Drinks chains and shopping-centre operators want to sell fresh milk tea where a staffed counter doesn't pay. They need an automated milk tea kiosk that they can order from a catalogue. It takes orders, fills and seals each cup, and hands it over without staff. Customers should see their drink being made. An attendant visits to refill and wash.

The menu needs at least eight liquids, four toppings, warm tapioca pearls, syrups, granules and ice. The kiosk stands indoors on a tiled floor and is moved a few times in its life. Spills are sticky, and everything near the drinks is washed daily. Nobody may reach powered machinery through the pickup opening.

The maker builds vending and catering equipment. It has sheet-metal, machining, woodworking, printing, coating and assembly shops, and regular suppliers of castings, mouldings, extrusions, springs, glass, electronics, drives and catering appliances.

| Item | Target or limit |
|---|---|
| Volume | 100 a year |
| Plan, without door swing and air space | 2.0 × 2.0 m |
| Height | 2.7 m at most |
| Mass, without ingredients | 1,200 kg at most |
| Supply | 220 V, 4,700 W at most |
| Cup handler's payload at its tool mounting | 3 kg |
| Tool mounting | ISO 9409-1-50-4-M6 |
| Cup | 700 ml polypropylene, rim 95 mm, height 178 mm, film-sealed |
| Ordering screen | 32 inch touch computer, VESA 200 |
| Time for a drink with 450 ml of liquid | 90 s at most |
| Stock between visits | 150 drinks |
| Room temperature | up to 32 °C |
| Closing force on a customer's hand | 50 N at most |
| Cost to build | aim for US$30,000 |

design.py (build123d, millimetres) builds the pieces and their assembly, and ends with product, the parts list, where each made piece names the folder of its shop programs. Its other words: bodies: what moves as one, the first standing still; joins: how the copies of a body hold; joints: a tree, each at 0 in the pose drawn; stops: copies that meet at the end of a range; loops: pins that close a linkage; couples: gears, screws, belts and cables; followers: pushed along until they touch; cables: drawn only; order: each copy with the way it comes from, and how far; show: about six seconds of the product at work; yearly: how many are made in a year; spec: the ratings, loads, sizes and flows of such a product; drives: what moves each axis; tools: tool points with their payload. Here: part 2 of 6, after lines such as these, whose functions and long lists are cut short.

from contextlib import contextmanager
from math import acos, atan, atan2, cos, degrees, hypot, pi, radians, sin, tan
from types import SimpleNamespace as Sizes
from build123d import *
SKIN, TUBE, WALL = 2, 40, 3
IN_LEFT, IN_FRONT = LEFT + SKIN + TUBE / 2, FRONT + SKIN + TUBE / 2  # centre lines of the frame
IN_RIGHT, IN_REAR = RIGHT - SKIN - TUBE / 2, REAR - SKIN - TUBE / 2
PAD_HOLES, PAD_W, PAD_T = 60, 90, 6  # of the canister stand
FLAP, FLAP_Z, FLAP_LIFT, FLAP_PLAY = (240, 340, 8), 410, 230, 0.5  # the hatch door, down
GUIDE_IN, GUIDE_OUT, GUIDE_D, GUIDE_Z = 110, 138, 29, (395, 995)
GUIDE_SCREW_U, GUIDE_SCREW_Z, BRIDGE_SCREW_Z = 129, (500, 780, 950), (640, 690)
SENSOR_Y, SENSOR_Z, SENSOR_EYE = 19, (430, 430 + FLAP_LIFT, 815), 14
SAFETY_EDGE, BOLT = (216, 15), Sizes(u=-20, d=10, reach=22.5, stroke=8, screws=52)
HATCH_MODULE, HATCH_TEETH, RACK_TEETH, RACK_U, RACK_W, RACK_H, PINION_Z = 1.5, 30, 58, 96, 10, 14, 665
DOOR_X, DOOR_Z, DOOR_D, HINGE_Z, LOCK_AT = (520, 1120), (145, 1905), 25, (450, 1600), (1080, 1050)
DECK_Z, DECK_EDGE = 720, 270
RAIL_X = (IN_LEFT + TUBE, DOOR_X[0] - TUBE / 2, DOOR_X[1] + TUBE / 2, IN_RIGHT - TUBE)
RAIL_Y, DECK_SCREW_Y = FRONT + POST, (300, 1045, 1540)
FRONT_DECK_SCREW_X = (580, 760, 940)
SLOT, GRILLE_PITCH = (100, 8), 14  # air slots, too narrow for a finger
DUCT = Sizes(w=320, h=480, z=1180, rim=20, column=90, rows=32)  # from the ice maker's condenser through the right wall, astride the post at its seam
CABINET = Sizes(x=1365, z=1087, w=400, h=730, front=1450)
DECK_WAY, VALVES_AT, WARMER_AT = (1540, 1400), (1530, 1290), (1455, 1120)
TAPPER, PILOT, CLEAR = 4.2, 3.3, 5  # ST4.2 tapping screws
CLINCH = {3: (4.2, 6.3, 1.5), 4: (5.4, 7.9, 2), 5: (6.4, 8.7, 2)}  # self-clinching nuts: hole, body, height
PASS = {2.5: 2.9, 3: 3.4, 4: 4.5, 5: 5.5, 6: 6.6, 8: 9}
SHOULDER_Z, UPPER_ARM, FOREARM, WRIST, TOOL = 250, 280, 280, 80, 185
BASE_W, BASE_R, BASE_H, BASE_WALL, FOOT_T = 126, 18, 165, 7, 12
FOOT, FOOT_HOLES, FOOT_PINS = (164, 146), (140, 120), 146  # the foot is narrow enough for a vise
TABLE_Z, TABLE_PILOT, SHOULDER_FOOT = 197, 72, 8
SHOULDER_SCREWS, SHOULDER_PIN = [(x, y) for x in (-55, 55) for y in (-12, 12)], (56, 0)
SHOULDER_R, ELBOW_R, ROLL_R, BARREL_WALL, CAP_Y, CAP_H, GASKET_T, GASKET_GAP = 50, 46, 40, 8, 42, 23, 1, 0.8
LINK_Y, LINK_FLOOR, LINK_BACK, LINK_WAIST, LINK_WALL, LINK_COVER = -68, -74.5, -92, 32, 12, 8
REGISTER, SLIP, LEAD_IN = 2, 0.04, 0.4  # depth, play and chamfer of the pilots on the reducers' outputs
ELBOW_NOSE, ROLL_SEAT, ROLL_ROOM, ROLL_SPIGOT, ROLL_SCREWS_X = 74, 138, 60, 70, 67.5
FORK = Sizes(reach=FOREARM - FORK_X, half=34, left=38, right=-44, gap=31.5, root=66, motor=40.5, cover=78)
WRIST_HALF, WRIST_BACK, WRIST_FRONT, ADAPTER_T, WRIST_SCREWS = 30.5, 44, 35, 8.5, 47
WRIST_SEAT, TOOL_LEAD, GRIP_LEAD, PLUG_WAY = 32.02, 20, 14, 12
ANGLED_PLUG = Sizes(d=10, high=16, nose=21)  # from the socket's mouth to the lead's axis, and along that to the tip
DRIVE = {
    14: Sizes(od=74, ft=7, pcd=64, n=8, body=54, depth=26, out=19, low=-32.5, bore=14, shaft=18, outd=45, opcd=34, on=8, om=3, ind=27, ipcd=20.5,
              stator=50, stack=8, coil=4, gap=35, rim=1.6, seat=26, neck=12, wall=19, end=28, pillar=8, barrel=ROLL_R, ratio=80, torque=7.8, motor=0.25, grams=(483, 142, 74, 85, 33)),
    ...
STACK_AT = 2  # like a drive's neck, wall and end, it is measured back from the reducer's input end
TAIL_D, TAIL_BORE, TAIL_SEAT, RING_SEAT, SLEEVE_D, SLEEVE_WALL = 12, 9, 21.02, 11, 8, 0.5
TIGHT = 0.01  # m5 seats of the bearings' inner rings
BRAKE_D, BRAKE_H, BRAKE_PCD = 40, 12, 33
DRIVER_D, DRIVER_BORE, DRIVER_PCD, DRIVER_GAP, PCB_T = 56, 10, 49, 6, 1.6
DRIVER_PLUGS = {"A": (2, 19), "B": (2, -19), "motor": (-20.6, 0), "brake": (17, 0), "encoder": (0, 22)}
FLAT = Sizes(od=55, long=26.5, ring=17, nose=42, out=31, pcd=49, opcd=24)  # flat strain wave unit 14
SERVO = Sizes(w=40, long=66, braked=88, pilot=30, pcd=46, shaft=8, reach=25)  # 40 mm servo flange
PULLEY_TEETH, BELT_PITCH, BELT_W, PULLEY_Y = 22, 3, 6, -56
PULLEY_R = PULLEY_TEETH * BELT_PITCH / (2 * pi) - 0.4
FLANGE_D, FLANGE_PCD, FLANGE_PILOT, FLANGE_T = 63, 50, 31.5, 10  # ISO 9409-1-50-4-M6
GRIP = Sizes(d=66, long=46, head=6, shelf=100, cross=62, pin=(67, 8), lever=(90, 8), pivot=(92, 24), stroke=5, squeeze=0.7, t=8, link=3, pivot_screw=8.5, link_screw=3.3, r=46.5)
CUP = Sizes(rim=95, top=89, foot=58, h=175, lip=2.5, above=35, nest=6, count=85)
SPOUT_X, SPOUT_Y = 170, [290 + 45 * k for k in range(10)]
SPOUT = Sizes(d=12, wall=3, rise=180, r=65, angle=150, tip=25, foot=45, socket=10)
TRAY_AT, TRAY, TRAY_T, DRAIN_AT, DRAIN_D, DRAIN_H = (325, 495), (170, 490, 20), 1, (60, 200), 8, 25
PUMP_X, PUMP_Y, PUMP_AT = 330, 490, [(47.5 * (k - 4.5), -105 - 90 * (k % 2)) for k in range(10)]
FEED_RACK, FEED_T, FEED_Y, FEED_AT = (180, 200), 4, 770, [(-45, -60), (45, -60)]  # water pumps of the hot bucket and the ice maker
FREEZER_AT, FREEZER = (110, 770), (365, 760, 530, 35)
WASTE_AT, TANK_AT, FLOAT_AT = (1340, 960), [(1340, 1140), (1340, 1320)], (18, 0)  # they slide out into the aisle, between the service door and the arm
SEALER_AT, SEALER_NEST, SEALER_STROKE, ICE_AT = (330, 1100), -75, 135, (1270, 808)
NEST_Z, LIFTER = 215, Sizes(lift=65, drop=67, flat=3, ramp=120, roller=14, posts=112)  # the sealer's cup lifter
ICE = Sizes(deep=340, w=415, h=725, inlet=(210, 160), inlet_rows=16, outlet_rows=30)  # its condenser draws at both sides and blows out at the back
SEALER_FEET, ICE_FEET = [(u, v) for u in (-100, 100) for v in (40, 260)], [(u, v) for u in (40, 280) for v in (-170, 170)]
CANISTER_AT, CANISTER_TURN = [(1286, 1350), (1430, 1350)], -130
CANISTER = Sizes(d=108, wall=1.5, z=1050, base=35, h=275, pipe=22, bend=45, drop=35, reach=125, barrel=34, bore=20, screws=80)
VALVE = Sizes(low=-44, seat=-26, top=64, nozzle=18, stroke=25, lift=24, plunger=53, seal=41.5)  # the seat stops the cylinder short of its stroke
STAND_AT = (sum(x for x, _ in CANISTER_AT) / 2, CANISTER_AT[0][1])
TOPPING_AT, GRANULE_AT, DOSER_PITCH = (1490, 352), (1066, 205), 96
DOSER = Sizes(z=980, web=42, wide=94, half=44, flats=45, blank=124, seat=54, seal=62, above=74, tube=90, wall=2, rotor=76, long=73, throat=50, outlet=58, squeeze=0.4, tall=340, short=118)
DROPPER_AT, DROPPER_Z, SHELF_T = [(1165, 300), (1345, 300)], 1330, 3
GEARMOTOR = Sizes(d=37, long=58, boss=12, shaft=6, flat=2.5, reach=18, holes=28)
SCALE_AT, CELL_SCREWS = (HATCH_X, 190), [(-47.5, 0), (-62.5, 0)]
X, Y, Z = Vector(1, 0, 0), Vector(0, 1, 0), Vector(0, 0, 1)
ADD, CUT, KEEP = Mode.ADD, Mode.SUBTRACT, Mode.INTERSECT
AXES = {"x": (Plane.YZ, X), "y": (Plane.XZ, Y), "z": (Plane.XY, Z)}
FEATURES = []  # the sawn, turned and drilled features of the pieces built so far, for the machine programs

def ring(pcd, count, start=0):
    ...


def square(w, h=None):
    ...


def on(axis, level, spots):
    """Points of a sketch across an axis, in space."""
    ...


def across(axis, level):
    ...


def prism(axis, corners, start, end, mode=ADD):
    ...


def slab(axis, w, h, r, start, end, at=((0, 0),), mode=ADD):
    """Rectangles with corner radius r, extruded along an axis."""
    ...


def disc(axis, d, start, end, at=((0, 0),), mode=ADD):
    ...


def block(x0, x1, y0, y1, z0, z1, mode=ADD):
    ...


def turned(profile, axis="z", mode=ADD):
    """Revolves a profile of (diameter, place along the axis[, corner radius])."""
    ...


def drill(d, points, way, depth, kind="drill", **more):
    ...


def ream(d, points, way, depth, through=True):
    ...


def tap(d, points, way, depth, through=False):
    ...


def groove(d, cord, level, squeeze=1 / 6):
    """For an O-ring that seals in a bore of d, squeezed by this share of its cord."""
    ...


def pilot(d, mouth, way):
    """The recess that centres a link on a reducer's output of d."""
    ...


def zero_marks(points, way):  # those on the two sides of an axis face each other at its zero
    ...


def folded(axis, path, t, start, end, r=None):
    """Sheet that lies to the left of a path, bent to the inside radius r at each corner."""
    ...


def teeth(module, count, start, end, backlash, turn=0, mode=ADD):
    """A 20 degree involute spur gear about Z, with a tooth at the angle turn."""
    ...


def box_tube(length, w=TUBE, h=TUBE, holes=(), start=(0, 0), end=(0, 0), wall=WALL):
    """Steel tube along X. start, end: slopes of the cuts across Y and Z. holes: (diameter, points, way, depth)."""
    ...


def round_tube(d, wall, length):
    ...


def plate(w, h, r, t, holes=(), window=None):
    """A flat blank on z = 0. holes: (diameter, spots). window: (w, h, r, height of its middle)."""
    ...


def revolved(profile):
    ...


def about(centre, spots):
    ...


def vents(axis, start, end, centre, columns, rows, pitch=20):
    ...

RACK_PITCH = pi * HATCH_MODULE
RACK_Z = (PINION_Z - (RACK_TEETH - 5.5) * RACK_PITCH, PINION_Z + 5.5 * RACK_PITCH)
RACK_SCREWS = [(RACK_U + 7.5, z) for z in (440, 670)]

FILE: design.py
def make_safety_edge():
    long, high = SAFETY_EDGE
    with BuildPart() as part:
        prism("x", [(0, -high / 2), (FLAP[2], -high / 2), (FLAP[2], high / 2, 3.5), (0, high / 2, 3.5)], -long / 2, long / 2)
        slab("x", FLAP[2] - 3, high - 5, 2, -long / 2, long / 2, [(FLAP[2] / 2, 1)], CUT)
    return part.part


def make_hatch_lock():
    with BuildPart() as part:
        slab("z", BOLT.screws + 12, 40, 3, -6, 0)
        slab("z", 40, 40, 3, -60, -6)
        turned([(0, 0), (BOLT.d + 0.06, 0), (BOLT.d + 0.06, BOLT.stroke - 30), (16.1, BOLT.stroke - 30), (16.1, -45), (0, -45)], mode=CUT)
        disc("z", 4, -6, 0, ring(BOLT.screws, 2), CUT)
    return part.part


def make_hatch_bolt():
    return revolved([(0, -45), (16, -45), (16, -30), (BOLT.d, -30), (BOLT.d, BOLT.reach - 1), (BOLT.d - 2, BOLT.reach), (0, BOLT.reach)])


def make_hatch_rack():
    m, tip = HATCH_MODULE, RACK_U - HATCH_MODULE
    half = lambda deep: RACK_PITCH / 4 + 0.05 - deep * tan(radians(20))
    with BuildPart() as part:
        block(tip, tip + RACK_H, 0, RACK_W, *RACK_Z)
        with BuildSketch(Plane.XZ):
            with Locations(*[(RACK_U, RACK_Z[0] + (k + 0.5) * RACK_PITCH) for k in range(RACK_TEETH)]):
                Polygon((-m, -half(-m)), (1.25 * m, -half(1.25 * m)), (1.25 * m, half(1.25 * m)), (-m, half(-m)), align=None)
        extrude(amount=RACK_W, dir=Y, mode=CUT)
        drill(PASS[3], on("y", RACK_W, RACK_SCREWS), -Y, RACK_W)
    return part.part


def make_hatch_pinion():
    tip = HATCH_MODULE * (HATCH_TEETH + 2)
    with BuildPart() as part:
        turned([(7, 0), (15, 0), (16, 0.5), (16, 8), (tip, 8), (tip, 17), (5.8, 17), (5.8, 0.6)])
        ream(GEARMOTOR.shaft, [(0, 0, 0)], Z, 17)
        teeth(HATCH_MODULE, HATCH_TEETH, 0, 17, 0.1, mode=KEEP)
        tap(4, [(8, 0, 4)], -X, 6, through=True)
    return part.part


def make_hatch_bridge():
    spots = [(side * GUIDE_SCREW_U, z) for side in (-1, 1) for z in BRIDGE_SCREW_Z]
    shaft = (RACK_U - HATCH_MODULE * HATCH_TEETH / 2, PINION_Z)
    with BuildPart() as part:
        slab("y", 2 * GUIDE_OUT, 70, 4, 0, SHELF_T, [(0, PINION_Z)])
        disc("y", CLEAR, 0, SHELF_T, spots, CUT)
        motor_holes("y", 0, SHELF_T, shaft)
        disc("y", BOLT.d + 1, 0, SHELF_T, [(BOLT.u, PINION_Z)], CUT)
        disc("y", PASS[4], 0, SHELF_T, about((BOLT.u, PINION_Z), ring(BOLT.screws, 2)), CUT)
    return part.part


def motor_holes(axis, start, end, centre, turn=90):
    """Wide enough to line the motor up before its screws are tightened."""
    disc(axis, GEARMOTOR.boss + 0.6, start, end, [centre], CUT)
    disc(axis, 3.6, start, end, about(centre, ring(GEARMOTOR.holes, 2, turn)), CUT)


def make_gear_motor():
    g = GEARMOTOR
    with BuildPart() as part:
        turned([(0, -g.long), (33, -g.long), (33, -24), (g.d, -24), (g.d, 0), (g.boss, 0), (g.boss, 3), (g.shaft + 0.06, 3), (g.shaft + 0.06, -10), (0, -10)])
        disc("z", 3, -6, 0, ring(g.holes, 2, 90), CUT)
    return part.part


def make_gear_motor_shaft():
    g = GEARMOTOR
    with BuildPart() as part:
        disc("z", g.shaft, -10, g.reach)
        block(g.flat, g.shaft, -g.shaft, g.shaft, 3, g.reach, CUT)
    return part.part


def make_sensor():
    with BuildPart() as part:
        slab("z", 14, 30, 2, 0, 3, [(0, 7)])
        slab("z", 14, 16, 2, 3, 10, [(0, SENSOR_EYE)])
        disc("z", CLEAR, 0, 3, mode=CUT)
    return part.part


# ---- Drives of J1 to J4. A drive's z = 0 is the seat of its reducer's flange; the output looks along +Z.
def make_reducer(size):
    s = DRIVE[size]
    with BuildPart() as part:
        turned([(s.shaft + 0.9, -s.depth), (s.body - 1.6, -s.depth), (s.body, 0.8 - s.depth), (s.body, 0), (s.od, 0), (s.od, s.ft), (s.body, s.ft),
                (s.body, s.out - REGISTER - 0.5), (s.outd + 0.9, s.out - REGISTER - 0.5), (s.outd + 0.9, 2), (s.shaft + 0.9, 2)])
        disc("z", 3.5, 0, s.ft, ring(s.pcd, s.n), CUT)
    return part.part


def make_reducer_output(size):
    s = DRIVE[size]
    with BuildPart() as part:
        turned([(s.shaft + 0.9, 2.3), (s.outd, 2.3), (s.outd, s.out), (s.shaft + 0.9, s.out)])
        disc("z", s.om, s.out - 1.5 * s.om, s.out, ring(s.opcd, s.on), CUT)
    return part.part


def make_reducer_input(size):
    s = DRIVE[size]
    with BuildPart() as part:
        turned([(s.bore, s.low), (s.ind, s.low), (s.ind, -s.depth - 0.4), (s.shaft, -s.depth - 0.4), (s.shaft, s.out + 1), (s.bore, s.out + 1)])
        disc("z", 3, s.low, s.low + 4.5, ring(s.ipcd, 6), CUT)
    return part.part


def make_stator(size):
    s = DRIVE[size]
    coil = s.stator - 2 * s.rim - 1
    return revolved([(s.gap, 0), (s.gap, -s.stack), (s.gap + 1.5, -s.stack), (s.gap + 1.5, -s.stack - s.coil, 1.5), (coil, -s.stack - s.coil, 1.5), (coil, -s.stack),
                     (s.stator, -s.stack), (s.stator, 0), (coil, 0), (coil, s.coil, 1.5), (s.gap + 1.5, s.coil, 1.5), (s.gap + 1.5, 0)])


def make_rotor(size):
    s = DRIVE[size]
    return revolved([(s.seat, -s.stack), (s.gap - 1.2, -s.stack), (s.gap - 1.2, 0), (s.seat, 0)])


def rotor_shaft(size):
    s = DRIVE[size]
    collar, seat, end, ring_seat = max(s.ind + 5, s.seat + 4), s.seat - 0.04, -s.end - s.pillar + 1.5, RING_SEAT + 2 * TIGHT
    with BuildPart() as part:
        turned([(TAIL_BORE, end), (RING_SEAT - 0.6, end), (ring_seat, end + 0.3), (ring_seat, end + 5), (TAIL_D - 0.3, end + 5), (TAIL_D + TIGHT, end + 5.4),
                (TAIL_D + TIGHT, -s.wall), (14, -s.wall), (14, -s.neck), (seat - 0.6, -s.neck), (seat, 0.3 - s.neck),
                (seat, -STACK_AT), (collar, -STACK_AT), (collar, 3), (s.ind + 1, 3), (s.ind, 2.5), (s.ind, 0), (TAIL_BORE, 0)])
        drill(PASS[3], on("z", 0, ring(s.ipcd, 3)), -Z, s.neck)
        if s.pillar > BRAKE_H:
            block(TAIL_D / 2 - 0.4, TAIL_D, -TAIL_D, TAIL_D, end, -s.end, CUT)  # flat for the brake's hub
    return part.part


def make_rotor_shaft_14():
    return rotor_shaft(14)


def make_rotor_shaft_17():
    return rotor_shaft(17)


def make_rotor_shaft_20():
    return rotor_shaft(20)


def make_brake():
    with BuildPart() as part:
        turned([(17, 0), (BRAKE_D, 0), (BRAKE_D, BRAKE_H), (17, BRAKE_H), (17, 4), (28.5, 4), (28.5, 2), (17, 2)])
        disc("z", PASS[3], 0, BRAKE_H, ring(BRAKE_PCD, 3, 60), CUT)
    return part.part


def make_brake_disc():
    with BuildPart() as part:
        turned([(TAIL_D + 0.04, 0.5), (16.5, 0.5), (16.5, 2.05), (28, 2.05), (28, 3.95), (16.5, 3.95), (16.5, 9), (TAIL_D + 0.04, 9)])
        block(TAIL_D / 2 - 0.38, TAIL_D / 2 + 1, -3, 3, 0.5, 9)
    return part.part


def make_encoder_ring():
    return revolved([(RING_SEAT, 0), (16, 0), (16, 3), (30, 3), (30, 5), (RING_SEAT, 5)])


def make_sleeve_bush():
    return revolved([(SLEEVE_D + 0.6, -2), (DRIVER_BORE + 0.04, -2), (DRIVER_BORE + 0.04, 0), (15, 0), (15, 1), (SLEEVE_D + 0.08, 1), (SLEEVE_D + 0.08, -1.5)])


def make_encoder_reader():
    with BuildPart() as part:
        turned([(DRIVER_BORE, 0), (DRIVER_D, 0), (DRIVER_D, PCB_T), (DRIVER_BORE, PCB_T)])
        disc("z", PASS[3], 0, PCB_T, ring(DRIVER_PCD, 3), CUT)
        block(-DRIVER_D, -16, -4, 4, 0, PCB_T, CUT)  # way for the motor's leads
        slab("z", 5, 5, 0, -1, 0, [(13, 0)])
        slab("z", 9, 4, 0, PCB_T, PCB_T + DRIVER_GAP, [DRIVER_PLUGS["encoder"]])  # plugs into the driver
    return part.part


def driver_level(size):
    """Where the driver board's underside lies."""
    return DRIVE[size].low - DRIVE[size].end - DRIVE[size].pillar - PCB_T - DRIVER_GAP


def cable_sleeve(size):
    return round_tube(SLEEVE_D, SLEEVE_WALL, round(DRIVE[size].out + LINK_Y - LINK_FLOOR - driver_level(size) + PCB_T))


def make_cable_sleeve_14():
    return cable_sleeve(14)


def make_cable_sleeve_17():
    return cable_sleeve(17)


def make_cable_sleeve_20():
    return cable_sleeve(20)


def joint_ring(size):
    s = DRIVE[size]
    d, top = 2 * s.barrel, s.out - REGISTER - 1
    with BuildPart() as part:
        turned([(s.od + 0.2, 0.3), (d, 0.3), (d, top - 1), (d - 2, top), (s.pcd + 7, top), (s.pcd + 7, s.ft + 2), (s.body + 1, s.ft + 2), (s.body + 1, s.ft), (s.od + 0.2, s.ft)])
        drill(PASS[3], on("z", s.ft + 2, ring(s.pcd, s.n)), -Z, 2)
        zero_marks([(s.barrel, 0, top - 4)], -X)
    return part.part


def make_joint_ring_14():
    return joint_ring(14)


def make_joint_ring_17():
    return joint_ring(17)


def make_joint_ring_20():
    return joint_ring(20)


def make_lip_seal(size):
    d = DRIVE[size].body
    return revolved([(0.975 * d, -5), (d + 6, -5), (d + 6, -2.6), (d + 3, -2.6), (d + 9, 0.6), (d + 7, 0.6), (0.975 * d, -2.2)])


def drive_bores(size):
    """Seats of the reducer, the stator and the 6801 tail bearing."""
    s = DRIVE[size]
    stack, wall, end, room = s.low - STACK_AT - s.stack, s.low - s.wall, s.low - s.end, s.stator - 2 * s.rim + 1
    return [(s.body + 0.8, 0), (s.body, -0.4), (s.body, -s.depth - 1), (s.stator + 0.05, -s.depth - 1), (s.stator + 0.05, stack), (room, stack),
            (room, wall), (TAIL_SEAT, wall), (TAIL_SEAT, wall - 5.5), (18, wall - 5.5), (18, end)]


def drive_seat(size, axis, seat, sign):
    """Bores and threads for one drive in a link: the flange seats at seat, and the output looks along sign times the axis."""
    s, out, end = DRIVE[size], AXES[axis][1] * sign, DRIVE[size].low - DRIVE[size].end
    turned([(d, seat + sign * z) for d, z in ((0, 0), *drive_bores(size), (0, end))], axis, CUT)
    tap(3, on(axis, seat, ring(s.pcd, s.n)), -out, 10)
    tap(3, on(axis, seat + sign * end, ring(DRIVER_PCD, 3) + ring(BRAKE_PCD, 3, 60) * (s.pillar > BRAKE_H)), out, 5)
    drill(5, on(axis, seat + sign * end, [(-lead_radius(size), 0)]), out, s.end - s.wall)


def lead_radius(size):
    return min(23, DRIVE[size].stator / 2 - 5)


def output_seat(size, axis, face, sign, centre=(0, 0)):
    """Register, relief and holes with which a link sits on a reducer's output."""
    s, out, floor = DRIVE[size], AXES[axis][1] * sign, LINK_Y - LINK_FLOOR
    pilot(s.outd, *on(axis, face - sign * REGISTER, [centre]), out)
    disc(axis, s.shaft + 4, face, face + sign * 1.5, [centre], CUT)
    drill(PASS[s.om], on(axis, face, about(centre, ring(s.opcd, s.on))), out, floor)
    drill(SLEEVE_D + 0.1, on(axis, face, [centre]), out, floor)


def joint_cap(r):
    spots = ring(2 * r - BARREL_WALL, 4, 45)
    with BuildPart() as part:
        turned([(2 * r - 19, 0), (2 * r, 0), (2 * r - 3, CAP_H - 1, 9), (0.8 * r, CAP_H), (0, CAP_H), (0, CAP_H - 3), (2 * r - 19, CAP_H - 3.5, 4)])
        disc("z", 3.6, 0, CAP_H, spots, CUT)
        with BuildSketch(Plane.XY.offset(9)):
            with PolarLocations(r, 4, 45):
                SlotCenterToCenter(BARREL_WALL, 6.4)
        extrude(amount=CAP_H, mode=CUT)
    return part.part


def cap_gasket(r):
    return plate(2 * r, 2 * r, r, GASKET_T, [(2 * (r - BARREL_WALL), [(0, 0)]), (3.6, ring(2 * r - BARREL_WALL, 4, 45))])


def make_shoulder_cap():
    return joint_cap(SHOULDER_R)


def make_elbow_cap():
    return joint_cap(ELBOW_R)


def make_shoulder_gasket():
    return cap_gasket(SHOULDER_R)


def make_elbow_gasket():
    return cap_gasket(ELBOW_R)


def make_joint_driver_board():
    with BuildPart() as part:
        disc("z", DRIVER_D, 0, PCB_T)
        disc("z", DRIVER_BORE, 0, PCB_T, mode=CUT)
        disc("z", 3.2, 0, PCB_T, ring(DRIVER_PCD, 3), CUT)
        slab("z", 6.4, 5, 1.5, 0, PCB_T, [(-DRIVER_D / 2, 0)], CUT)  # way for the motor's lead
    return part.part


# ---- Links
def seat_y(size):
    return LINK_Y + DRIVE[size].out


def wall_y(size):
    return seat_y(size) - DRIVE[size].low + DRIVE[size].end


def make_arm_base():
    inside = BASE_W - 2 * BASE_WALL
    with BuildPart() as part:
        slab("z", *FOOT, 12, 0, FOOT_T)
        slab("z", BASE_W, BASE_W, BASE_R, FOOT_T, BASE_H)
        fillet(part.edges().group_by(Axis.Z)[-1], 3)
        slab("z", inside, inside, BASE_R - BASE_WALL + 3, 0, BASE_H + DRIVE[17].low - DRIVE[17].end, mode=CUT)
        drive_seat(17, "z", BASE_H, 1)
        drill(PASS[8], on("z", 0, square(*FOOT_HOLES)), Z, FOOT_T)
        drill(6.1, on("z", 0, ring(FOOT_PINS, 2)), Z, FOOT_T)
        zero_marks([(-BASE_W / 2, 0, BASE_H - 6)], X)
    return part.part


def make_turntable():
    s = DRIVE[17]
    top, floor, skirt = TABLE_Z - BASE_H - s.out, LINK_Y - LINK_FLOOR, 1 - s.out
    with BuildPart() as part:
        turned([(SLEEVE_D + 0.1, 1.5), (s.shaft + 4, 1.5), (s.shaft + 4, 0), (s.outd + SLIP, 0), (s.outd + SLIP, LEAD_IN - REGISTER), (s.outd + SLIP + 2 * LEAD_IN, -REGISTER),
                (BASE_W - 6, -REGISTER), (BASE_W - 6, skirt), (BASE_W, skirt), (BASE_W, top),
                (TABLE_PILOT - 0.04, top), (TABLE_PILOT - 0.04, top + 1.5), (TABLE_PILOT - 1, top + 2), (50, top + 2), (50, floor), (SLEEVE_D + 0.1, floor)])
        drill(PASS[s.om], on("z", floor, ring(s.opcd, s.on)), -Z, floor)
        tap(5, on("z", top, SHOULDER_SCREWS), -Z, top + REGISTER, through=True)
        ream(5, on("z", top, [SHOULDER_PIN]), -Z, top + REGISTER)
        zero_marks([(-BASE_W / 2, 0, skirt + 4)], X)
    return part.part

def make_shoulder():
    sole = TABLE_Z - SHOULDER_Z
    with BuildPart() as part:
        with BuildSketch(across("y", seat_y(20))) as side:
            Circle(SHOULDER_R)
            with Locations((0, sole + SHOULDER_FOOT / 2)):
                Rectangle(BASE_W + 2, SHOULDER_FOOT)
            fillet([v for v in side.vertices() if abs(v.X) < SHOULDER_R and v.Y < -10], 6.5)
        extrude(amount=CAP_Y - seat_y(20), dir=Y)
        turned([(BASE_W, sole), (2 * BASE_W, sole), (2 * BASE_W, sole + 10), (BASE_W, sole + 10)], mode=CUT)
        disc("z", TABLE_PILOT, sole, sole + 2.5, mode=CUT)
        slab("z", 12, 42, 5.5, sole, sole + 13.5, [(0, 13)], CUT)  # cable way
        disc("y", 2 * (SHOULDER_R - BARREL_WALL), wall_y(20), CAP_Y, mode=CUT)
        drive_seat(20, "y", seat_y(20), -1)
        tap(3, on("y", CAP_Y, ring(2 * SHOULDER_R - BARREL_WALL, 4, 45)), -Y, 7)
        drill(PASS[5], on("z", sole, SHOULDER_SCREWS), Z, SHOULDER_FOOT)
        drill(5.1, on("z", sole, [SHOULDER_PIN]), Z, SHOULDER_FOOT)
    return part.part


LINK_SCREWS = [(-SHOULDER_R + 8, 0), (UPPER_ARM + ELBOW_R - 8, 0), *[(x, side * (r - 8)) for x, r in ((0, SHOULDER_R), (UPPER_ARM / 2, LINK_WAIST), (UPPER_ARM, ELBOW_R)) for side in (-1, 1)]]


def link_outline(level, inset=0):
    with BuildSketch(across("y", level)) as sketch:
        Circle(SHOULDER_R - inset)
        with Locations((UPPER_ARM, 0)):
            Circle(ELBOW_R - inset)
        Rectangle(UPPER_ARM, 2 * (LINK_WAIST - inset), align=(Align.MIN, Align.CENTER))
        fillet([v for v in sketch.vertices() if abs(v.Y) > 1], 200 + inset)
    return sketch.sketch


def make_upper_arm():
    with BuildPart() as part:
        extrude(link_outline(LINK_BACK), LINK_Y + REGISTER - LINK_BACK, dir=Y)
        fillet(part.edges().group_by(Axis.Y)[-1], 3)
        extrude(link_outline(LINK_BACK, LINK_WALL), LINK_FLOOR - LINK_BACK, dir=Y, mode=CUT)
        output_seat(20, "y", LINK_Y, -1)
        output_seat(17, "y", LINK_Y, -1, (UPPER_ARM, 0))
        tap(3, on("y", LINK_BACK, LINK_SCREWS), Y, 7)
        zero_marks([(0, LINK_Y - 4, -SHOULDER_R), (UPPER_ARM, LINK_Y - 4, -ELBOW_R)], Z)
    return part.part


def make_upper_arm_cover():
    with BuildPart() as part:
        extrude(link_outline(0), LINK_COVER, dir=-Y)
        fillet(part.edges().group_by(Axis.Y)[0], 4)
        extrude(link_outline(0, LINK_WALL), LINK_COVER - 3, dir=-Y, mode=CUT)
        drill(PASS[3], on("y", -LINK_COVER, LINK_SCREWS), Y, LINK_COVER)
        drill(6, on("y", -LINK_COVER, LINK_SCREWS), Y, 3.5, "sink")
    return part.part


def radial(r, z):
    """Points and outward ways of the screws round the roll barrel's spigot."""
    return [((r * u, r * v, z), Vector(u, v, 0)) for u, v in ring(2, 6, 30)]


def make_elbow():
    with BuildPart() as part:
        disc("y", 2 * ELBOW_R, seat_y(17), CAP_Y)
        prism("y", [(0, -ELBOW_R), (ELBOW_R + 1, -ELBOW_R, 5), (ELBOW_R + 1, ELBOW_R, 5), (0, ELBOW_R)], seat_y(17), CAP_Y)
        disc("x", 2 * ROLL_R, ELBOW_R, ELBOW_NOSE)
        turned([(0, ELBOW_R - 4), (ROLL_SPIGOT, ELBOW_R - 4), (ROLL_SPIGOT, ELBOW_NOSE - LEAD_IN), (ROLL_SPIGOT + 2 * LEAD_IN, ELBOW_NOSE), (0, ELBOW_NOSE)], "x", CUT)  # with room round J4's plugs
        disc("y", 2 * (ELBOW_R - BARREL_WALL), wall_y(17), CAP_Y, mode=CUT)
        drive_seat(17, "y", seat_y(17), -1)
        tap(3, on("y", CAP_Y, ring(2 * ELBOW_R - BARREL_WALL, 4, 45)), -Y, 7)
        drill(12, [(ELBOW_R - 4, 28, 0)], -X, 6, "sink")  # cable way
        for (v, u, x), way in radial(ROLL_R, ROLL_SCREWS_X):
            drill(PASS[4], [(x, u, v)], -Vector(0, way.Y, way.X), 6)
            drill(7.5, [(x, u, v)], -Vector(0, way.Y, way.X), 2, "sink")
    return part.part


def make_roll_barrel():
    back, end = ELBOW_NOSE - ROLL_SEAT, DRIVE[14].low - DRIVE[14].end
    with BuildPart() as part:
        turned([(ROLL_ROOM, end), (ROLL_ROOM, back - 12), (ROLL_SPIGOT - 1, back - 12), (ROLL_SPIGOT - 0.03, back - 11.5), (ROLL_SPIGOT - 0.03, back),
                (2 * ROLL_R, back), (2 * ROLL_R, 0), *drive_bores(14)])
        drive_seat(14, "z", 0, 1)
        for p, way in radial(ROLL_SPIGOT / 2, ROLL_SCREWS_X - ROLL_SEAT):
            tap(4, [p], -way, 6, through=True)
    return part.part


MOTOR_PLATE_SCREWS = about((FORK.motor, 0), square(36, 55))
FORK_COVER_SCREWS = [(FORK.cover, z) for z in (-22, 22)]


def fork_outline(level, inset=0, corner=0):
    half, back = FORK.half - inset, 3 + inset
    with BuildSketch(across("y", level)) as sketch:
        Polygon((back, -half), (FORK.reach, -half), (FORK.reach, half), (back, half), align=None)
        if corner:
            fillet(sketch.vertices().group_by(Axis.X)[0], corner - inset)
        with Locations((FORK.reach, 0)):
            Circle(half)
    return sketch.sketch


def make_forearm():
    floor = LINK_Y - LINK_FLOOR
    with BuildPart() as part:
        extrude(fork_outline(FORK.right), FORK.left - FORK.right, dir=Y)
        disc("x", 2 * FORK.half - 1, -REGISTER, floor)
        block(FORK.root, 2 * FORK.reach, -FORK.gap, FORK.gap, -FORK.half, FORK.half, CUT)
        slab("y", FORK.root - 5 - floor, 48, 4.2, FORK.right, FORK.left, [((FORK.root - 5 + floor) / 2, 0)], CUT)  # room for J5's motor
        disc("x", 42, FORK.root - 8, FORK.root, mode=CUT)  # way for the driver to J4's screws
        output_seat(14, "x", 0, 1)
        wrist, seat = [(FORK.reach, 0)], REGISTER - WRIST_HALF - FLAT.long + FLAT.ring
        disc("y", FLAT.od, FORK.right, seat, wrist, CUT)
        disc("y", FLAT.nose + 1, FORK.right, 0, wrist, CUT)
        disc("y", 34, 0, FORK.left, wrist, CUT)
        tap(3, on("y", seat, about(wrist[0], ring(FLAT.pcd, 6))), Y, -seat - FORK.gap, through=True)
        tap(3, on("y", FORK.right, MOTOR_PLATE_SCREWS + FORK_COVER_SCREWS), Y, 7)
        tap(3, on("y", FORK.left, about(wrist[0], ring(42, 3)) + FORK_COVER_SCREWS), -Y, FORK.left - FORK.gap, through=True)
        zero_marks([(6, 0, -FORK.half), (FORK.reach, FORK.left - 3, -FORK.half)], Z)
    return part.part


def fork_cover(deep, side):
    """A crowned shell on y = 0 that stands out to one side, with two screw wells."""
    with BuildPart() as room:
        extrude(fork_outline(0, 2.5, 14), deep - 2.5, dir=Y * side)
        fillet(room.edges().group_by(Axis.Y)[-(side > 0)], 9.5)
    with BuildPart() as part:
        extrude(fork_outline(0, 0, 14), deep, dir=Y * side)
        fillet(part.edges().group_by(Axis.Y)[-(side > 0)], 12)
        add(room.part, mode=CUT)
        disc("y", 10, 0, side * (deep - 1), FORK_COVER_SCREWS)
        disc("y", 6.4, side * 3, side * deep, FORK_COVER_SCREWS, CUT)
        disc("y", 3.6, 0, side * deep, FORK_COVER_SCREWS, CUT)
    return part.part


def make_belt_cover():
    return fork_cover(30, -1)


def make_cable_cover():
    return fork_cover(15, 1)


def make_fork_plug():
    return revolved([(38, -5), (42, -5), (43, -4), (43, 0), (46, 0), (45, 1), (0, 1), (0, -1), (38, -1)])


def make_motor_plate():
    with BuildPart() as part:
        slab("y", 46, 62, 4, 0, 3, [(FORK.motor, 0)])
        disc("y", SERVO.pilot + 0.2, 0, 3, [(FORK.motor, 0)], CUT)
        disc("y", PASS[3], 0, 3, about((FORK.motor, 0), ring(SERVO.pcd, 4, 45)), CUT)
        slab("y", 5.4, PASS[3], 1.6, 0, 3, MOTOR_PLATE_SCREWS, CUT)  # slots to tension the belt
    return part.part


def servo_case(long):
    slab("z", SERVO.w, SERVO.w, 4, -long, 0)
    disc("z", SERVO.pilot, 0, 2.5)
    disc("z", SERVO.shaft + 0.06, -40, 2.5, mode=CUT)
    disc("z", 3, -7, 0, ring(SERVO.pcd, 4, 45), CUT)


def make_wrist_servo():
    with BuildPart() as part:
        servo_case(SERVO.long)
        slab("y", 11, 6, 1, SERVO.w / 2 - 5, SERVO.w / 2, [(0, -WRIST_FRONT)], CUT)  # bus socket
        disc("x", 8, -SERVO.w / 2, 6 - SERVO.w / 2, [(0, TOOL_LEAD - WRIST_FRONT)], CUT)  # M8 socket for the tool
    return part.part


def make_braked_servo():
    with BuildPart() as part:
        servo_case(SERVO.braked)
        block(-SERVO.w / 2 - 6, -SERVO.w / 2, -6, 6, 2 - SERVO.braked, 12 - SERVO.braked)  # bus sockets, in and out
        block(-6, 6, -6, 6, -SERVO.braked - 5.5, -SERVO.braked)
    return part.part


def make_tool_plug():
    return revolved([(0, -5), (8, -5), (8, 0), (10, 0), (10, 20), (6, 26), (0, 26)])


def make_angled_tool_plug():  # it lies along the wrist, so that the lead passes under the fork's root
    s = ANGLED_PLUG
    with BuildPart() as head:
        turned([(0, -s.d / 2 - 0.5), (s.d, -s.d / 2 - 0.5), (s.d, s.nose - 6), (6, s.nose), (0, s.nose)], "x")
    with BuildPart() as part:
        turned([(0, -5), (8, -5), (8, 0), (s.d - 1, 0), (s.d - 1, s.high), (0, s.high)])
        with Locations((0, 0, s.high)):
            add(head.part)
    return part.part


def make_wrist_servo_shaft():
    with BuildPart() as part:
        disc("z", SERVO.shaft, -40, SERVO.reach)
        block(SERVO.shaft / 2 - 0.5, 5, -5, 5, 5, SERVO.reach, CUT)
    return part.part


def make_flat_reducer():
    seat, nose = FLAT.ring - FLAT.long, -REGISTER - 0.5
    with BuildPart() as part:
        turned([(20.1, -FLAT.long), (FLAT.od, -FLAT.long), (FLAT.od, seat), (FLAT.nose, seat), (FLAT.nose, nose), (FLAT.out + 0.1, nose), (FLAT.out + 0.1, -9.1), (20.1, -9.1)])
        disc("z", PASS[3], -FLAT.long, seat, ring(FLAT.pcd, 6), CUT)
        disc("z", 5.7, -FLAT.long, 3 - FLAT.long, ring(FLAT.pcd, 6), CUT)
        disc("z", 5.7, seat - 3, seat, ring(FLAT.pcd, 6), CUT)
    return part.part


def make_flat_reducer_output():
    with BuildPart() as part:
        disc("z", FLAT.out, -9, 0)
        disc("z", 3, -7, 0, ring(FLAT.opcd, 6), CUT)
    return part.part


def make_j5_reducer_input():
    with BuildPart() as part:
        turned([(0, -40.5), (SERVO.shaft, -40.5), (SERVO.shaft, -24), (20, -24), (20, -9.3), (0, -9.3)])
        block(SERVO.shaft / 2 - 0.5, 5, -5, 5, -40.5, -27.5, CUT)
    return part.part


def make_j6_reducer_input():
    with BuildPart() as part:
        turned([(SERVO.shaft + 0.04, -24), (20, -24), (20, -9.3), (SERVO.shaft + 0.04, -9.3)])
        block(SERVO.shaft / 2 - 0.48, 5, -3, 3, -24, -9.3)
    return part.part


def make_pulley():
    d = 2 * PULLEY_R
    with BuildPart() as part:
        turned([(SERVO.shaft, 0), (d + 4, 0), (d + 4, 1), (d, 1), (d, BELT_W + 2), (d + 4, BELT_W + 2), (d + 4, BELT_W + 3), (16, BELT_W + 3), (16, 14), (SERVO.shaft, 14)])
        disc("x", 3, 0, 8, [(0, 11.5)], CUT)
    return part.part


def make_wrist_belt():
    with BuildPart() as part:
        with BuildSketch():
            SlotCenterToCenter(FORK.reach - FORK.motor, 2 * PULLEY_R + 2.6)
            SlotCenterToCenter(FORK.reach - FORK.motor, 2 * PULLEY_R, mode=CUT)
        extrude(amount=BELT_W)
    return part.part


def make_trunnion():
    with BuildPart() as part:
        turned([(14, WRIST_HALF - 7), (19, WRIST_HALF - 7), (20 + TIGHT, WRIST_HALF - 6.5), (20 + TIGHT, WRIST_HALF), (23, WRIST_HALF), (23, FORK.gap), (33, FORK.gap), (33.97, FORK.gap + 0.5),
                (33.97, FORK.left), (50, FORK.left), (50, FORK.left + 3), (24, FORK.left + 3), (14, FORK.left - 2)])
        drill(PASS[3], on("z", FORK.left + 3, ring(42, 3)), -Z, 3)
    return part.part


def make_wrist():
    with BuildPart() as part:
        slab("x", 2 * WRIST_HALF, 2 * WRIST_HALF, 10, -WRIST_BACK, WRIST_FRONT)
        with BuildSketch(Plane.XZ):
            Circle(WRIST_BACK - 0.5)
            Rectangle(WRIST_BACK, 2 * WRIST_BACK, align=(Align.MIN, Align.CENTER))
        extrude(amount=WRIST_BACK, both=True, mode=KEEP)
        slab("x", SERVO.w + 4, SERVO.w + 4, 8.5, WRIST_FRONT - SERVO.long - 2, WRIST_FRONT, mode=CUT)
        turned([(0, -25.5), (30.5, -25.5), (30.5, WRIST_HALF - 7.3), (WRIST_SEAT, WRIST_HALF - 7.3), (WRIST_SEAT, WRIST_HALF - LEAD_IN),
                (WRIST_SEAT + 2 * LEAD_IN, WRIST_HALF), (0, WRIST_HALF)], "y", CUT)  # seat of the 6804
        pilot(FLAT.out, (0, -WRIST_HALF, 0), Y)
        drill(PASS[3], on("y", REGISTER - WRIST_HALF, ring(FLAT.opcd, 6)), Y, 3)
        tap(3, on("x", WRIST_FRONT, square(WRIST_SCREWS)), -X, 8)
        drill(PLUG_WAY, [(TOOL_LEAD, 0, WRIST_HALF)], -Z, WRIST_HALF - SERVO.w / 2)  # for the plug of the gripper's lead
        zero_marks([(0, 18, -WRIST_HALF), (WRIST_FRONT - 3, 0, -WRIST_HALF)], Z)
    return part.part


def make_wrist_adapter():
    top = ADAPTER_T + 1
    with BuildPart() as part:
        slab("z", 2 * WRIST_HALF, 2 * WRIST_HALF, 10, 0, top)
        disc("z", FLAT.od, ADAPTER_T, top, mode=CUT)
        disc("z", SERVO.pilot, 0, top, mode=CUT)
        drill(PASS[3], on("z", top, square(WRIST_SCREWS)), -Z, top)
        drill(PASS[3], on("z", ADAPTER_T, ring(SERVO.pcd, 4, 45)), -Z, ADAPTER_T)
        drill(6, on("z", ADAPTER_T, ring(SERVO.pcd, 4, 45)), -Z, ADAPTER_T - 5, "sink")
        tap(3, on("z", ADAPTER_T, ring(FLAT.pcd, 6)), -Z, ADAPTER_T, through=True)
    return part.part


def make_tool_flange():  # ISO 9409-1-50-4-M6
    with BuildPart() as part:
        turned([(12, 0), (FLAT.out + SLIP, 0), (FLAT.out + SLIP, LEAD_IN - REGISTER), (FLAT.out + SLIP + 2 * LEAD_IN, -REGISTER), (FLANGE_D, -REGISTER),
                (FLANGE_D, FLANGE_T - 0.5), (FLANGE_D - 1, FLANGE_T), (FLANGE_PILOT + 1, FLANGE_T), (FLANGE_PILOT, FLANGE_T - 0.5), (FLANGE_PILOT, 4), (12, 4)])
        drill(PASS[3], on("z", 0, ring(FLAT.opcd, 6)), Z, 4)
        tap(6, on("z", FLANGE_T, ring(FLANGE_PCD, 4, 45)), -Z, FLANGE_T + REGISTER, through=True)
        ream(6, [(FLANGE_PCD / 2, 0, FLANGE_T)], -Z, FLANGE_T + REGISTER)
        zero_marks([(FLANGE_D / 2, 0, 2)], -X)
    return part.part


# ---- Gripper: an actuator pulls the crosshead, and two links close the fingers
def make_gripper_body():
    with BuildPart() as part:
        turned([(0, -2.5), (FLANGE_PILOT - 1, -2.5), (FLANGE_PILOT - 0.04, -2), (FLANGE_PILOT - 0.04, 0), (GRIP.d - 3, 0), (GRIP.d, 1.5), (GRIP.d, GRIP.long),
                (32, GRIP.long), (32, 5), (0, 5)])
        drill(PASS[6], on("z", 0, ring(FLANGE_PCD, 4, 45)), Z, 8)
        drill(11, on("z", GRIP.long, ring(FLANGE_PCD, 4, 45)), -Z, GRIP.long - 8, "sink")
        drill(6.1, [(FLANGE_PCD / 2, 0, 0)], Z, 7)
        tap(4, on("z", GRIP.long, ring(FLANGE_PCD, 4)), -Z, 8)
        drill(PLUG_WAY, [(0, GRIP.d / 2, GRIP_LEAD)], -Y, GRIP.d / 2 - 14)
    return part.part


def make_gripper_actuator():
    back, front = -20 - GRIP.squeeze, GRIP.stroke - GRIP.squeeze - 10
    with BuildPart() as part:
        turned([(0, -38), (30, -38), (30, 0), (12, 0), (12, 4), (6.06, 4), (6.06, front), (10.1, front), (10.1, back), (0, back)])
        disc("z", 3, -6, 0, ring(22, 2, 90), CUT)
        disc("y", 8, 9, 15, [(0, GRIP_LEAD - GRIP.long)], CUT)  # M8 socket
    return part.part


def make_gripper_rod():
    end = GRIP.cross - GRIP.long
    return revolved([(0, -20), (10, -20), (10, -10), (6, -10), (6, end), (3, end), (3, end - 8), (0, end - 8)])


def make_gripper_head():
    face, top = GRIP.long + GRIP.head, -GRIP.t / 2
    with BuildPart() as part:
        disc("x", GRIP.d, GRIP.long, GRIP.shelf)
        block(face, GRIP.shelf, -GRIP.d, GRIP.d, top, GRIP.d, CUT)
        block(face, GRIP.shelf, -GRIP.d, GRIP.d, -GRIP.d, top - GRIP.t, CUT)
        disc("x", 12.2, GRIP.long, GRIP.long + 4.2, mode=CUT)
        drill(7, [(GRIP.long, 0, 0)], X, GRIP.head)
        drill(PASS[3], on("x", GRIP.long, ring(22, 2)), X, GRIP.head)
        drill(PASS[4], on("x", GRIP.long, ring(FLANGE_PCD, 4)), X, GRIP.head)
        tap(5, [(GRIP.pivot[0], side * GRIP.pivot[1], top) for side in (-1, 1)], -Z, GRIP.t, through=True)
    return part.part


def make_crosshead():
    with BuildPart() as part:
        slab("x", 24, GRIP.t - 0.4, 0, GRIP.cross, GRIP.cross + 10, [(0, 0.2)])
        drill(PASS[3], [(GRIP.cross + 10, 0, 0)], -X, 10)
        tap(3, [(GRIP.pin[0], side * GRIP.pin[1], GRIP.t / 2) for side in (-1, 1)], -Z, GRIP.t, through=True)
    return part.part


def make_gripper_link():
    span = GRIP.lever[0] - GRIP.pin[0]
    with BuildPart() as part:
        with BuildSketch():
            SlotCenterPoint((span / 2, 0), (0, 0), 9)
        extrude(amount=GRIP.link)
        ream(4, [(0, 0, GRIP.link), (span, 0, GRIP.link)], -Z, GRIP.link)
    return part.part


def make_finger():
    """Drawn about the cup's centre."""
    pivot, lever, middle = (GRIP.pivot[0] - TOOL, GRIP.pivot[1]), (GRIP.lever[0] - TOOL, GRIP.lever[1]), GRIP.r + GRIP.t / 2
    knee = ring(2 * middle, 1, 135)[0]
    with BuildPart() as part:
        with BuildSketch():
            with BuildLine(mode=Mode.PRIVATE):
                bow = CenterArc((0, 0), middle, 62, 73)
            SlotArc(bow, GRIP.t)
            for end, wide in ((knee, 9), (lever, 10)):
                SlotCenterPoint((Vector(pivot) + Vector(end)) / 2, pivot, wide)
            with Locations(pivot):
                Circle(8)
        extrude(amount=GRIP.t / 2, both=True)
        ream(6, [(*pivot, GRIP.t / 2)], -Z, GRIP.t)
        tap(3, [(*lever, GRIP.t / 2)], -Z, GRIP.t, through=True)
    return part.part


def cup_d(below):
    """The cup's diameter so far below its rim."""
    return CUP.top - (CUP.top - CUP.foot) * below / CUP.h


def make_finger_sleeve():
    half = GRIP.t / 2 + 1.5
    with BuildPart() as part:
        with BuildSketch(Plane.XZ):
            Polygon((cup_d(CUP.above + half) / 2 - 0.2, -half), (GRIP.r + GRIP.t + 1.5, -half), (GRIP.r + GRIP.t + 1.5, half), (cup_d(CUP.above - half) / 2 - 0.2, half), align=None)
            with Locations((GRIP.r + GRIP.t / 2, 0)):
                Rectangle(GRIP.t - 0.5, GRIP.t - 0.5, mode=CUT)
        revolve(axis=Axis.Z, revolution_arc=50)
    return part.part


def make_cup():
    return revolved([(0, -CUP.h), (CUP.foot, -CUP.h), (CUP.top, 0), (CUP.rim, 0), (CUP.rim, CUP.lip), (CUP.top - 1, CUP.lip), (CUP.foot - 1.2, 0.6 - CUP.h), (0, 0.6 - CUP.h)])


# ---- Decks, drawn from the booth's datum
def spots_of(frame, spots):
    return [tuple((frame * Pos(u, v, 0)).position)[:2] for u, v in spots]


TOPPING_RACK, GRANULE_RACK, PEARL_RACK = [Pos(*at, DOSER.z) * Rot(Z=turn) for at, turn in ((TOPPING_AT, 180), (GRANULE_AT, 90), (WARMER_AT, 180))]
CANISTER_FRAMES = [Pos(x, y, CANISTER.z) * Rot(Z=CANISTER_TURN) for x, y in CANISTER_AT]


def doser_row(count):
    return [DOSER_PITCH * (k - (count - 1) / 2) for k in range(count)]


def rack_feet(count):
    return [(x, side * (doser_row(count)[-1] - 8 if count > 1 else 60)) for x in (-25, 15) for side in (-1, 1)]


def deck_screws(rails):
    return [(x, y) for x in rails for y in DECK_SCREW_Y]


def make_left_deck():
    x0, x1, y0, y1 = IN_LEFT + TUBE / 2 + 2, DOOR_X[0], IN_FRONT + TUBE / 2 + 3, IN_REAR - TUBE / 2 - 2
    with BuildPart() as part:
        prism("z", [(x0 + 36, y0), (x1, y0), (x1, y1), (x0, y1), (x0, y0 + 36), (x0 + 36, y0 + 36, 4)], -SKIN, 0)
        disc("z", CLEAR, -SKIN, 0, deck_screws(RAIL_X[:2]), CUT)
        disc("z", 12.4, -SKIN, 0, [(SPOUT_X, y) for y in SPOUT_Y], CUT)
        disc("z", 7, -SKIN, 0, about(SEALER_AT, SEALER_FEET), CUT)
        disc("z", 14, -SKIN, 0, about(TRAY_AT, [DRAIN_AT]), CUT)  # drain
        disc("z", PASS[5], -SKIN, 0, about(SCALE_AT, CELL_SCREWS), CUT)
        disc("z", CLINCH[4][0], -SKIN, 0, [SCALE_AT], CUT)
    return part.part


def make_right_deck():
    x1, y0, y1 = IN_RIGHT - TUBE / 2 - 2, IN_FRONT + TUBE / 2 + 3, IN_REAR - TUBE / 2 - 2
    left, right = CABINET.x - CABINET.w / 2 - 2, CABINET.x + CABINET.w / 2 + 2
    with BuildPart() as part:
        prism("z", [(DOOR_X[1], y0), (x1, y0), (x1, y1), (right, y1), (right, CABINET.front - 2, 3), (left, CABINET.front - 2, 3), (left, y1 - 10), (DOOR_X[1], y1 - 10)], -SKIN, 0)
        disc("z", CLEAR, -SKIN, 0, deck_screws(RAIL_X[2:]), CUT)
        disc("z", 7, -SKIN, 0, about(ICE_AT, ICE_FEET), CUT)
        disc("z", PILOT, -SKIN, 0, about(VALVES_AT, ring(66, 2)), CUT)
        disc("z", CLINCH[5][0], -SKIN, 0, spots_of(TOPPING_RACK, rack_feet(5)) + spots_of(PEARL_RACK, rack_feet(1)), CUT)
        disc("z", 8, -SKIN, 0, about(STAND_AT, square(PAD_HOLES)), CUT)
        disc("z", 32, -SKIN, 0, [DECK_WAY], CUT)
    return part.part


def make_front_deck():
    with BuildPart() as part:
        folded("x", [(DECK_EDGE + 5, -30), (DECK_EDGE + 5, 0), (IN_FRONT + TUBE / 2 + 3, 0)], SKIN, DOOR_X[0] + 1, DOOR_X[1] - 1)
        disc("z", CLEAR, -SKIN, 0, [(x, DECK_EDGE - TUBE / 2) for x in FRONT_DECK_SCREW_X], CUT)
        disc("z", CLINCH[5][0], -SKIN, 0, spots_of(GRANULE_RACK, rack_feet(2)), CUT)
    return part.part


def make_load_cell():  # 80 mm bar with its two spacers
    with BuildPart() as part:
        prism("y", [(12.5, 2), (-42.5, 2), (-42.5, 0), (-67.5, 0), (-67.5, 14), (-12.5, 14), (-12.5, 16), (12.5, 16)], -6.5, 6.5)
        disc("y", 9, -6.5, 6.5, [(-23.5, 8), (-31.5, 8)], CUT)
        disc("z", 5, 0, 14, CELL_SCREWS, CUT)
        disc("z", 4, 2, 16, ring(15, 2), CUT)
    return part.part


def make_pickup_platter():
    with BuildPart() as part:
        turned([(0, 0), (88, 0), (88, 12), (68, 12), (62, 10), (0, 10)])
        drill(PASS[4], on("z", 10, ring(15, 2)), -Z, 10)
        drill(8, on("z", 10, ring(15, 2)), -Z, 5, "sink")
    return part.part


# ---- Liquids
def bent_tube(d, wall, lead, r, angle, tail):
    """From the origin up Z, bent toward +X."""
    with BuildPart() as part:
        with BuildLine(Plane.XZ) as path:
            Line((0, 0), (0, lead))
            bow = JernArc((0, lead), (0, 1), r, -angle)
            Line(bow @ 1, bow @ 1 + (bow % 1) * tail)
        with BuildSketch():
            Circle(d / 2)
            Circle(d / 2 - wall, mode=CUT)
        sweep(path=path.line)
    FEATURES.append({"kind": "bent", "d": d, "wall": wall, "lead": lead, "r": r, "angle": angle, "tail": tail})
    return part.part


def make_spout():
    return bent_tube(SPOUT.d, SPOUT.wall, SPOUT.rise, SPOUT.r, SPOUT.angle, SPOUT.tip)


def make_spout_foot():
    top, seat = SPOUT.foot, SPOUT.foot - SPOUT.socket
    return revolved([(5, -30), (6.5, -30), (7.5, -27), (7.5, -14), (9.5, -14), (12, -12.75), (12, 0), (24, 0), (24, 28), (SPOUT.d + 4, top - 4), (SPOUT.d + 4, top),
                     (SPOUT.d + 0.1, top), (SPOUT.d + 0.1, seat), (5, seat)])


TRAY_PATH = [(-TRAY[0] / 2, TRAY[2]), (-TRAY[0] / 2, 0), (TRAY[0] / 2, 0), (TRAY[0] / 2, TRAY[2])]


def make_drip_tray():
    with BuildPart() as part:
        folded("y", TRAY_PATH, TRAY_T, -TRAY[1] / 2, TRAY[1] / 2)
        disc("z", DRAIN_D + 0.1, 0, TRAY_T, [DRAIN_AT], CUT)
    return part.part


def make_tray_end():
    a, b, c, d = TRAY_PATH
    with BuildPart() as part:
        prism("y", [a, (*b, 2 * TRAY_T), (*c, 2 * TRAY_T), d], 0, TRAY_T)
    return part.part


def make_drain_spigot():
    return round_tube(DRAIN_D, 1, DRAIN_H)


def make_feed_rack():
    with BuildPart() as part:
        slab("z", *FEED_RACK, 0, 0, FEED_T)
        disc("z", 40, 0, FEED_T, FEED_AT, CUT)
        tap(4, on("z", FEED_T, [p for pump in FEED_AT for p in about(pump, ring(68, 2))]), -Z, FEED_T, through=True)
    return part.part


def make_pump_rack():
    with BuildPart() as part:
        folded("y", [(0, -240), (0, 0), (-32, 0)], SKIN, -270, 270)
        disc("x", 40, -SKIN, 0, PUMP_AT, CUT)
        disc("x", PILOT, -SKIN, 0, [p for pump in PUMP_AT for p in about(pump, ring(68, 2))], CUT)
        slab("x", 12, 24, 5, -SKIN, 0, [(y + u, -37) for y, _ in PUMP_AT for u in (-14, 14)], CUT)  # ways for the tubes
    return part.part


def make_pump():
    with BuildPart() as part:
        slab("z", 80, 56, 8, 0, 3)
        turned([(0, -70), (33, -70), (33, -26), (37, -26), (37, 0), (54, 0), (54, 30, 5), (0, 30)])
        disc("y", 8, 0, 38, [(-14, 16), (14, 16)])
        disc("z", CLEAR, 0, 3, ring(68, 2), CUT)
    return part.part


def jug(w, d, h, neck=60, waste=False):
    """A blown container with a screw cap that is pierced for the tube, and on those for waste for a float switch."""
    with BuildPart() as part:
        slab("z", w, d, 20, 0, h)
        disc("z", neck, h, h + 20)
        slab("z", w - 3, d - 3, 18.5, 1.5, h - 1.5, mode=CUT)
        disc("z", 12, h - 2, h + 20, mode=CUT)
        if waste:
            disc("z", 20, h - 2, h + 20, [FLOAT_AT], CUT)
    return part.part


def make_container():
    return jug(210, 165, 215)


def make_drip_jug():
    return jug(140, 140, 205, waste=True)


def make_barrel():
    return jug(260, 135, 310, 80)


def make_water_tank(waste=False):
    return jug(320, 160, 410, 80, waste)


def make_float_switch():
    return revolved([(0, -75), (18, -75), (18, -55), (8, -55), (8, -18), (20.04, -18), (20.04, 0), (24, 0), (24, 6), (0, 6)])


def make_freezer():
    deep, wide, high, wall = FREEZER
    with BuildPart() as part:
        block(0, deep, 0, wide, 0, high)
        block(wall, deep, wall, wide - 150, wall, high - wall, CUT)
        slab("y", 70, 16, 7, 0, wall, [(deep / 2, high - 110)], CUT)  # way for the tubes
        vents("x", deep - 3, deep, (wide - 70, high / 2), 1, 16)
    return part.part


def make_freezer_door():
    deep, wide, high, wall = FREEZER
    with BuildPart() as part:
        slab("x", wide - 130, high - 10, 8, 0, wall, [((wide - 130) / 2, high / 2)])
        slab("x", 160, 24, 8, wall - 18, wall, [((wide - 130) / 2, high - 60)], CUT)
    return part.part


def pot(d, h):
    """A double-walled, lidded pot over its heater."""
    return revolved([(0, 0), (d - 16, 0), (d - 16, 50), (d, 56), (d, h), (d - 10, h + 8), (40, h + 14), (40, h + 34), (22, h + 34), (22, h + 4), (d - 30, h), (d - 30, 80), (0, 80)])


def make_hot_bucket():
    return pot(280, 410)


def make_pearl_warmer():  # its funnel ends in a socket like the hopper tubes'
    bore = DOSER.tube - 2 * DOSER.wall
    return revolved([(bore, 0), (DOSER.tube, 0), (DOSER.tube, 30), (200, 100), (200, 260), (190, 268), (40, 274), (40, 294), (22, 294), (22, 264), (170, 260), (170, 120), (bore, 40)])


def make_compressor():
    with BuildPart() as part:
        turned([(0, -170), (130, -170, 45), (130, 170, 45), (0, 170)], "x")
        slab("z", 30, 120, 5, -85, -40, [(-110, 0), (110, 0)])
        block(-60, 60, -40, 40, 50, 80)
        disc("x", 100, -100, 100, [(0, 120)])
        slab("z", 60, 70, 8, 120, 205, [(-70, 0), (70, 0)])
    return part.part


def make_valve_block():
    with BuildPart() as part:
        slab("z", 80, 50, 2, 0, 3)
        slab("z", 46, 50, 2, 3, 22)
        slab("z", 18, 90, 2, 22, 50, ring(22, 2))
        disc("z", CLEAR, 0, 3, ring(66, 2), CUT)
    return part.part


# ---- Ice maker and sealer
def make_ice_maker():
    with BuildPart() as part:
        slab("z", ICE.deep, ICE.w, 14, 0, ICE.h, [(ICE.deep / 2, 0)])
        vents("x", ICE.deep - 3, ICE.deep, (0, DUCT.z - DECK_Z), 2, ICE.outlet_rows, GRILLE_PITCH)
        for y in (-ICE.w / 2, ICE.w / 2 - 3):
            vents("y", y, y + 3, ICE.inlet, 2, ICE.inlet_rows, GRILLE_PITCH)
        slab("x", 330, 340, 20, 0, 150, [(0, 250)], CUT)
        disc("z", 60, 370, 420, [(70, 0)])  # ice chute
        disc("z", 52, 370, 410, [(70, 0)], CUT)
        folded("y", [(50, 420), (50, 300), (112, 260), (103, 155)], 4, 104, 116, 40)  # push lever
        slab("z", 110, 6, 2, 70, 80, [(75, 18 * k) for k in range(-7, 8)], CUT)  # drip grille
        slab("x", 32, 40, 4, 0, 1.5, [(y, 470) for y in (-140, 0, 140)], CUT)  # keys
        disc("z", 6, 0, 14, ICE_FEET, CUT)
    return part.part

def make_sealer():
    with BuildPart() as part:
        slab("z", 260, 300, 8, 0, 405, [(0, 150)])
        block(-95, 95, 0, 190, 20, 290, CUT)
        block(-103.2, 103.2, 5, 45 + SEALER_STROKE, 196.9, 205.1, CUT)  # ways of the tray
        disc("z", 110, 275, 290, [(0, SEALER_STROKE + SEALER_NEST)])  # heated die
        slab("y", 36, 8, 1, 0, 1.5, [(x, 398) for x in (4, 64)], CUT)  # temperature and count displays
        brow, top = SEALER_NEST + LIFTER.flat, 20 + LIFTER.drop
        prism("x", [(brow - 20, 0), (brow + LIFTER.ramp, 0), (brow + LIFTER.ramp, 20), (brow, top), (brow - 20, top)], -10, 10)  # the lifter's ramp
        disc("z", 6, 0, 14, SEALER_FEET, CUT)
    return part.part


def make_sealer_hood():
    with BuildPart() as part:
        slab("y", 260, 245, 8, 0, 260, [(0, 405 + 122.5)])
    return part.part


def make_sealer_panel():
    with BuildPart() as part:
        slab("y", 165, 48, 4, -6, 0, [(42, 368)])
        disc("y", 16, -12, -6, [(x, 368) for x in range(-6, 100, 25)])
    return part.part


def make_sealer_guard():
    with BuildPart() as part:
        slab("y", 140, 22, 4, -4, 0, [(40, 288)])
    return part.part


def make_film_reel():
    with BuildPart() as part:
        turned([(0, 10), (76, 10), (76, 13), (64, 13), (64, 143), (76, 143), (76, 146), (14, 146), (14, 160), (0, 160)], "y")
        block(-40, 40, 152, 160, -10, 10)
    return part.part


LIFTER_POSTS = about((0, SEALER_NEST), ring(LIFTER.posts, 2))


def make_sealer_tray():
    with BuildPart() as part:
        prism("z", [(-70, SEALER_NEST - 65, 30), (70, SEALER_NEST - 65, 30), (70, 5), (103, 5), (103, 45), (-103, 45), (-103, 5), (-70, 5)], 197, 205)
        disc("z", 106, 205, NEST_Z, [(0, SEALER_NEST)])
        disc("z", CUP.top + 1, 197, NEST_Z, [(0, SEALER_NEST)], CUT)
        disc("z", 10, 26, 197, LIFTER_POSTS)
    return part.part


def make_sealer_lifter():  # as the tray runs out its roller climbs the ramp, and the cup stands clear for the fingers
    top = NEST_Z - CUP.h + LIFTER.lift
    with BuildPart() as part:
        slab("z", LIFTER.posts + 24, 44, 10, top - 4, top, [(0, SEALER_NEST)])
        disc("z", 20, top, top + 30, LIFTER_POSTS)
        disc("z", 10.1, top - 4, top + 30, LIFTER_POSTS, CUT)
        slab("z", 24, 6, 0, top - 12, top - 4, [(0, SEALER_NEST)])
        disc("x", LIFTER.roller, -8, 8, [(SEALER_NEST, top - 4 - LIFTER.roller / 2)])
    return part.part


# ---- Steel canisters with air plungers. A canister's X points to its doser.
def make_canister():
    return round_tube(CANISTER.d, CANISTER.wall, CANISTER.h)


def make_canister_base():
    c = CANISTER
    with BuildPart() as part:
        turned([(c.pipe + 0.1, 0), (c.d, 0), (c.d, c.base), (c.d - 2 * c.wall, c.base), (c.pipe - 3, 7), (c.pipe - 3, 5), (c.pipe + 0.1, 5)])
        tap(5, on("z", 0, ring(c.screws, 2, 90)), Z, 9)
    return part.part


def lid(tube, wall):
    d, plug = tube + 2, tube - 2 * wall - 0.6
    return revolved([(plug - 4, -5), (plug - 1, -5), (plug, -4), (plug, 0), (d, 0), (d, 3), (d - 2, 4), (0, 4), (0, 1), (plug - 4, 1)])


def make_canister_lid():
    return lid(CANISTER.d, CANISTER.wall)


def make_canister_pipe():
    c = CANISTER
    return bent_tube(c.pipe, 1.5, c.drop, c.bend, 90, c.reach - c.bend - 12.5)


def make_plunger_barrel():
    c, v = CANISTER, VALVE
    with BuildPart() as part:
        turned([(v.nozzle, v.low), (c.barrel - 6, v.low), (c.barrel, v.low + 6), (c.barrel, v.top), (c.bore, v.top), (c.bore, v.seat + 1), (v.nozzle, v.seat)])
        tap(20, [(0, 0, v.low)], Z, 10)
        tap(22, [(0, 0, v.top)], -Z, 14.5)
        drill(3, [(-c.barrel / 2, 0, v.top - 16.5)], X, 8)  # vent behind the seal
        drill(c.pipe - 3, [(-c.barrel / 2, 0, 0)], X, c.barrel / 2, "sink")
        drill(c.pipe + 0.1, [(-c.barrel / 2, 0, 0)], X, 4.5, "sink")
    return part.part


def make_plunger():
    with BuildPart() as part:
        turned([(0, 0), (VALVE.nozzle - 2, 0), (CANISTER.bore - 0.2, 1.9), (CANISTER.bore - 0.2, VALVE.plunger), (0, VALVE.plunger)])
        groove(CANISTER.bore, 2, VALVE.seal)
        tap(8, [(0, 0, VALVE.plunger)], -Z, 18)
    return part.part


def make_nozzle_valve():
    with BuildPart() as part:
        turned([(12, -5), (24, -5), (24, 0), (20, 0), (20, 7), (14, 7), (14, 0), (0, 0), (0, -1), (12, -1)])
        slab("z", 8, 0.3, 0, -1, 0, mode=CUT)
        slab("z", 0.3, 8, 0, -1, 0, mode=CUT)
    return part.part


def make_air_cylinder():
    top = 32 + VALVE.stroke
    with BuildPart() as part:
        turned([(8.06, -12), (22, -12), (22, 0), (27, 0), (27, 20), (22, 20), (22, top), (27, top), (27, top + 18), (0, top + 18), (0, top), (20, top), (20, 20), (8.06, 20)])
        disc("x", 10, -24, -12, [(0, 10), (0, top + 9)])  # push-in ports
    return part.part


def make_air_piston():
    top = 32 + VALVE.stroke
    return revolved([(0, -30), (8, -30), (8, top - 12), (19.94, top - 12), (19.94, top), (0, top)])


def make_stand_foot():
    return plate(PAD_W, PAD_W, 5, PAD_T, [(PASS[6], square(PAD_HOLES))])


def make_stand_post():
    return box_tube(CANISTER.z - DECK_Z - 2 * PAD_T, wall=SKIN)
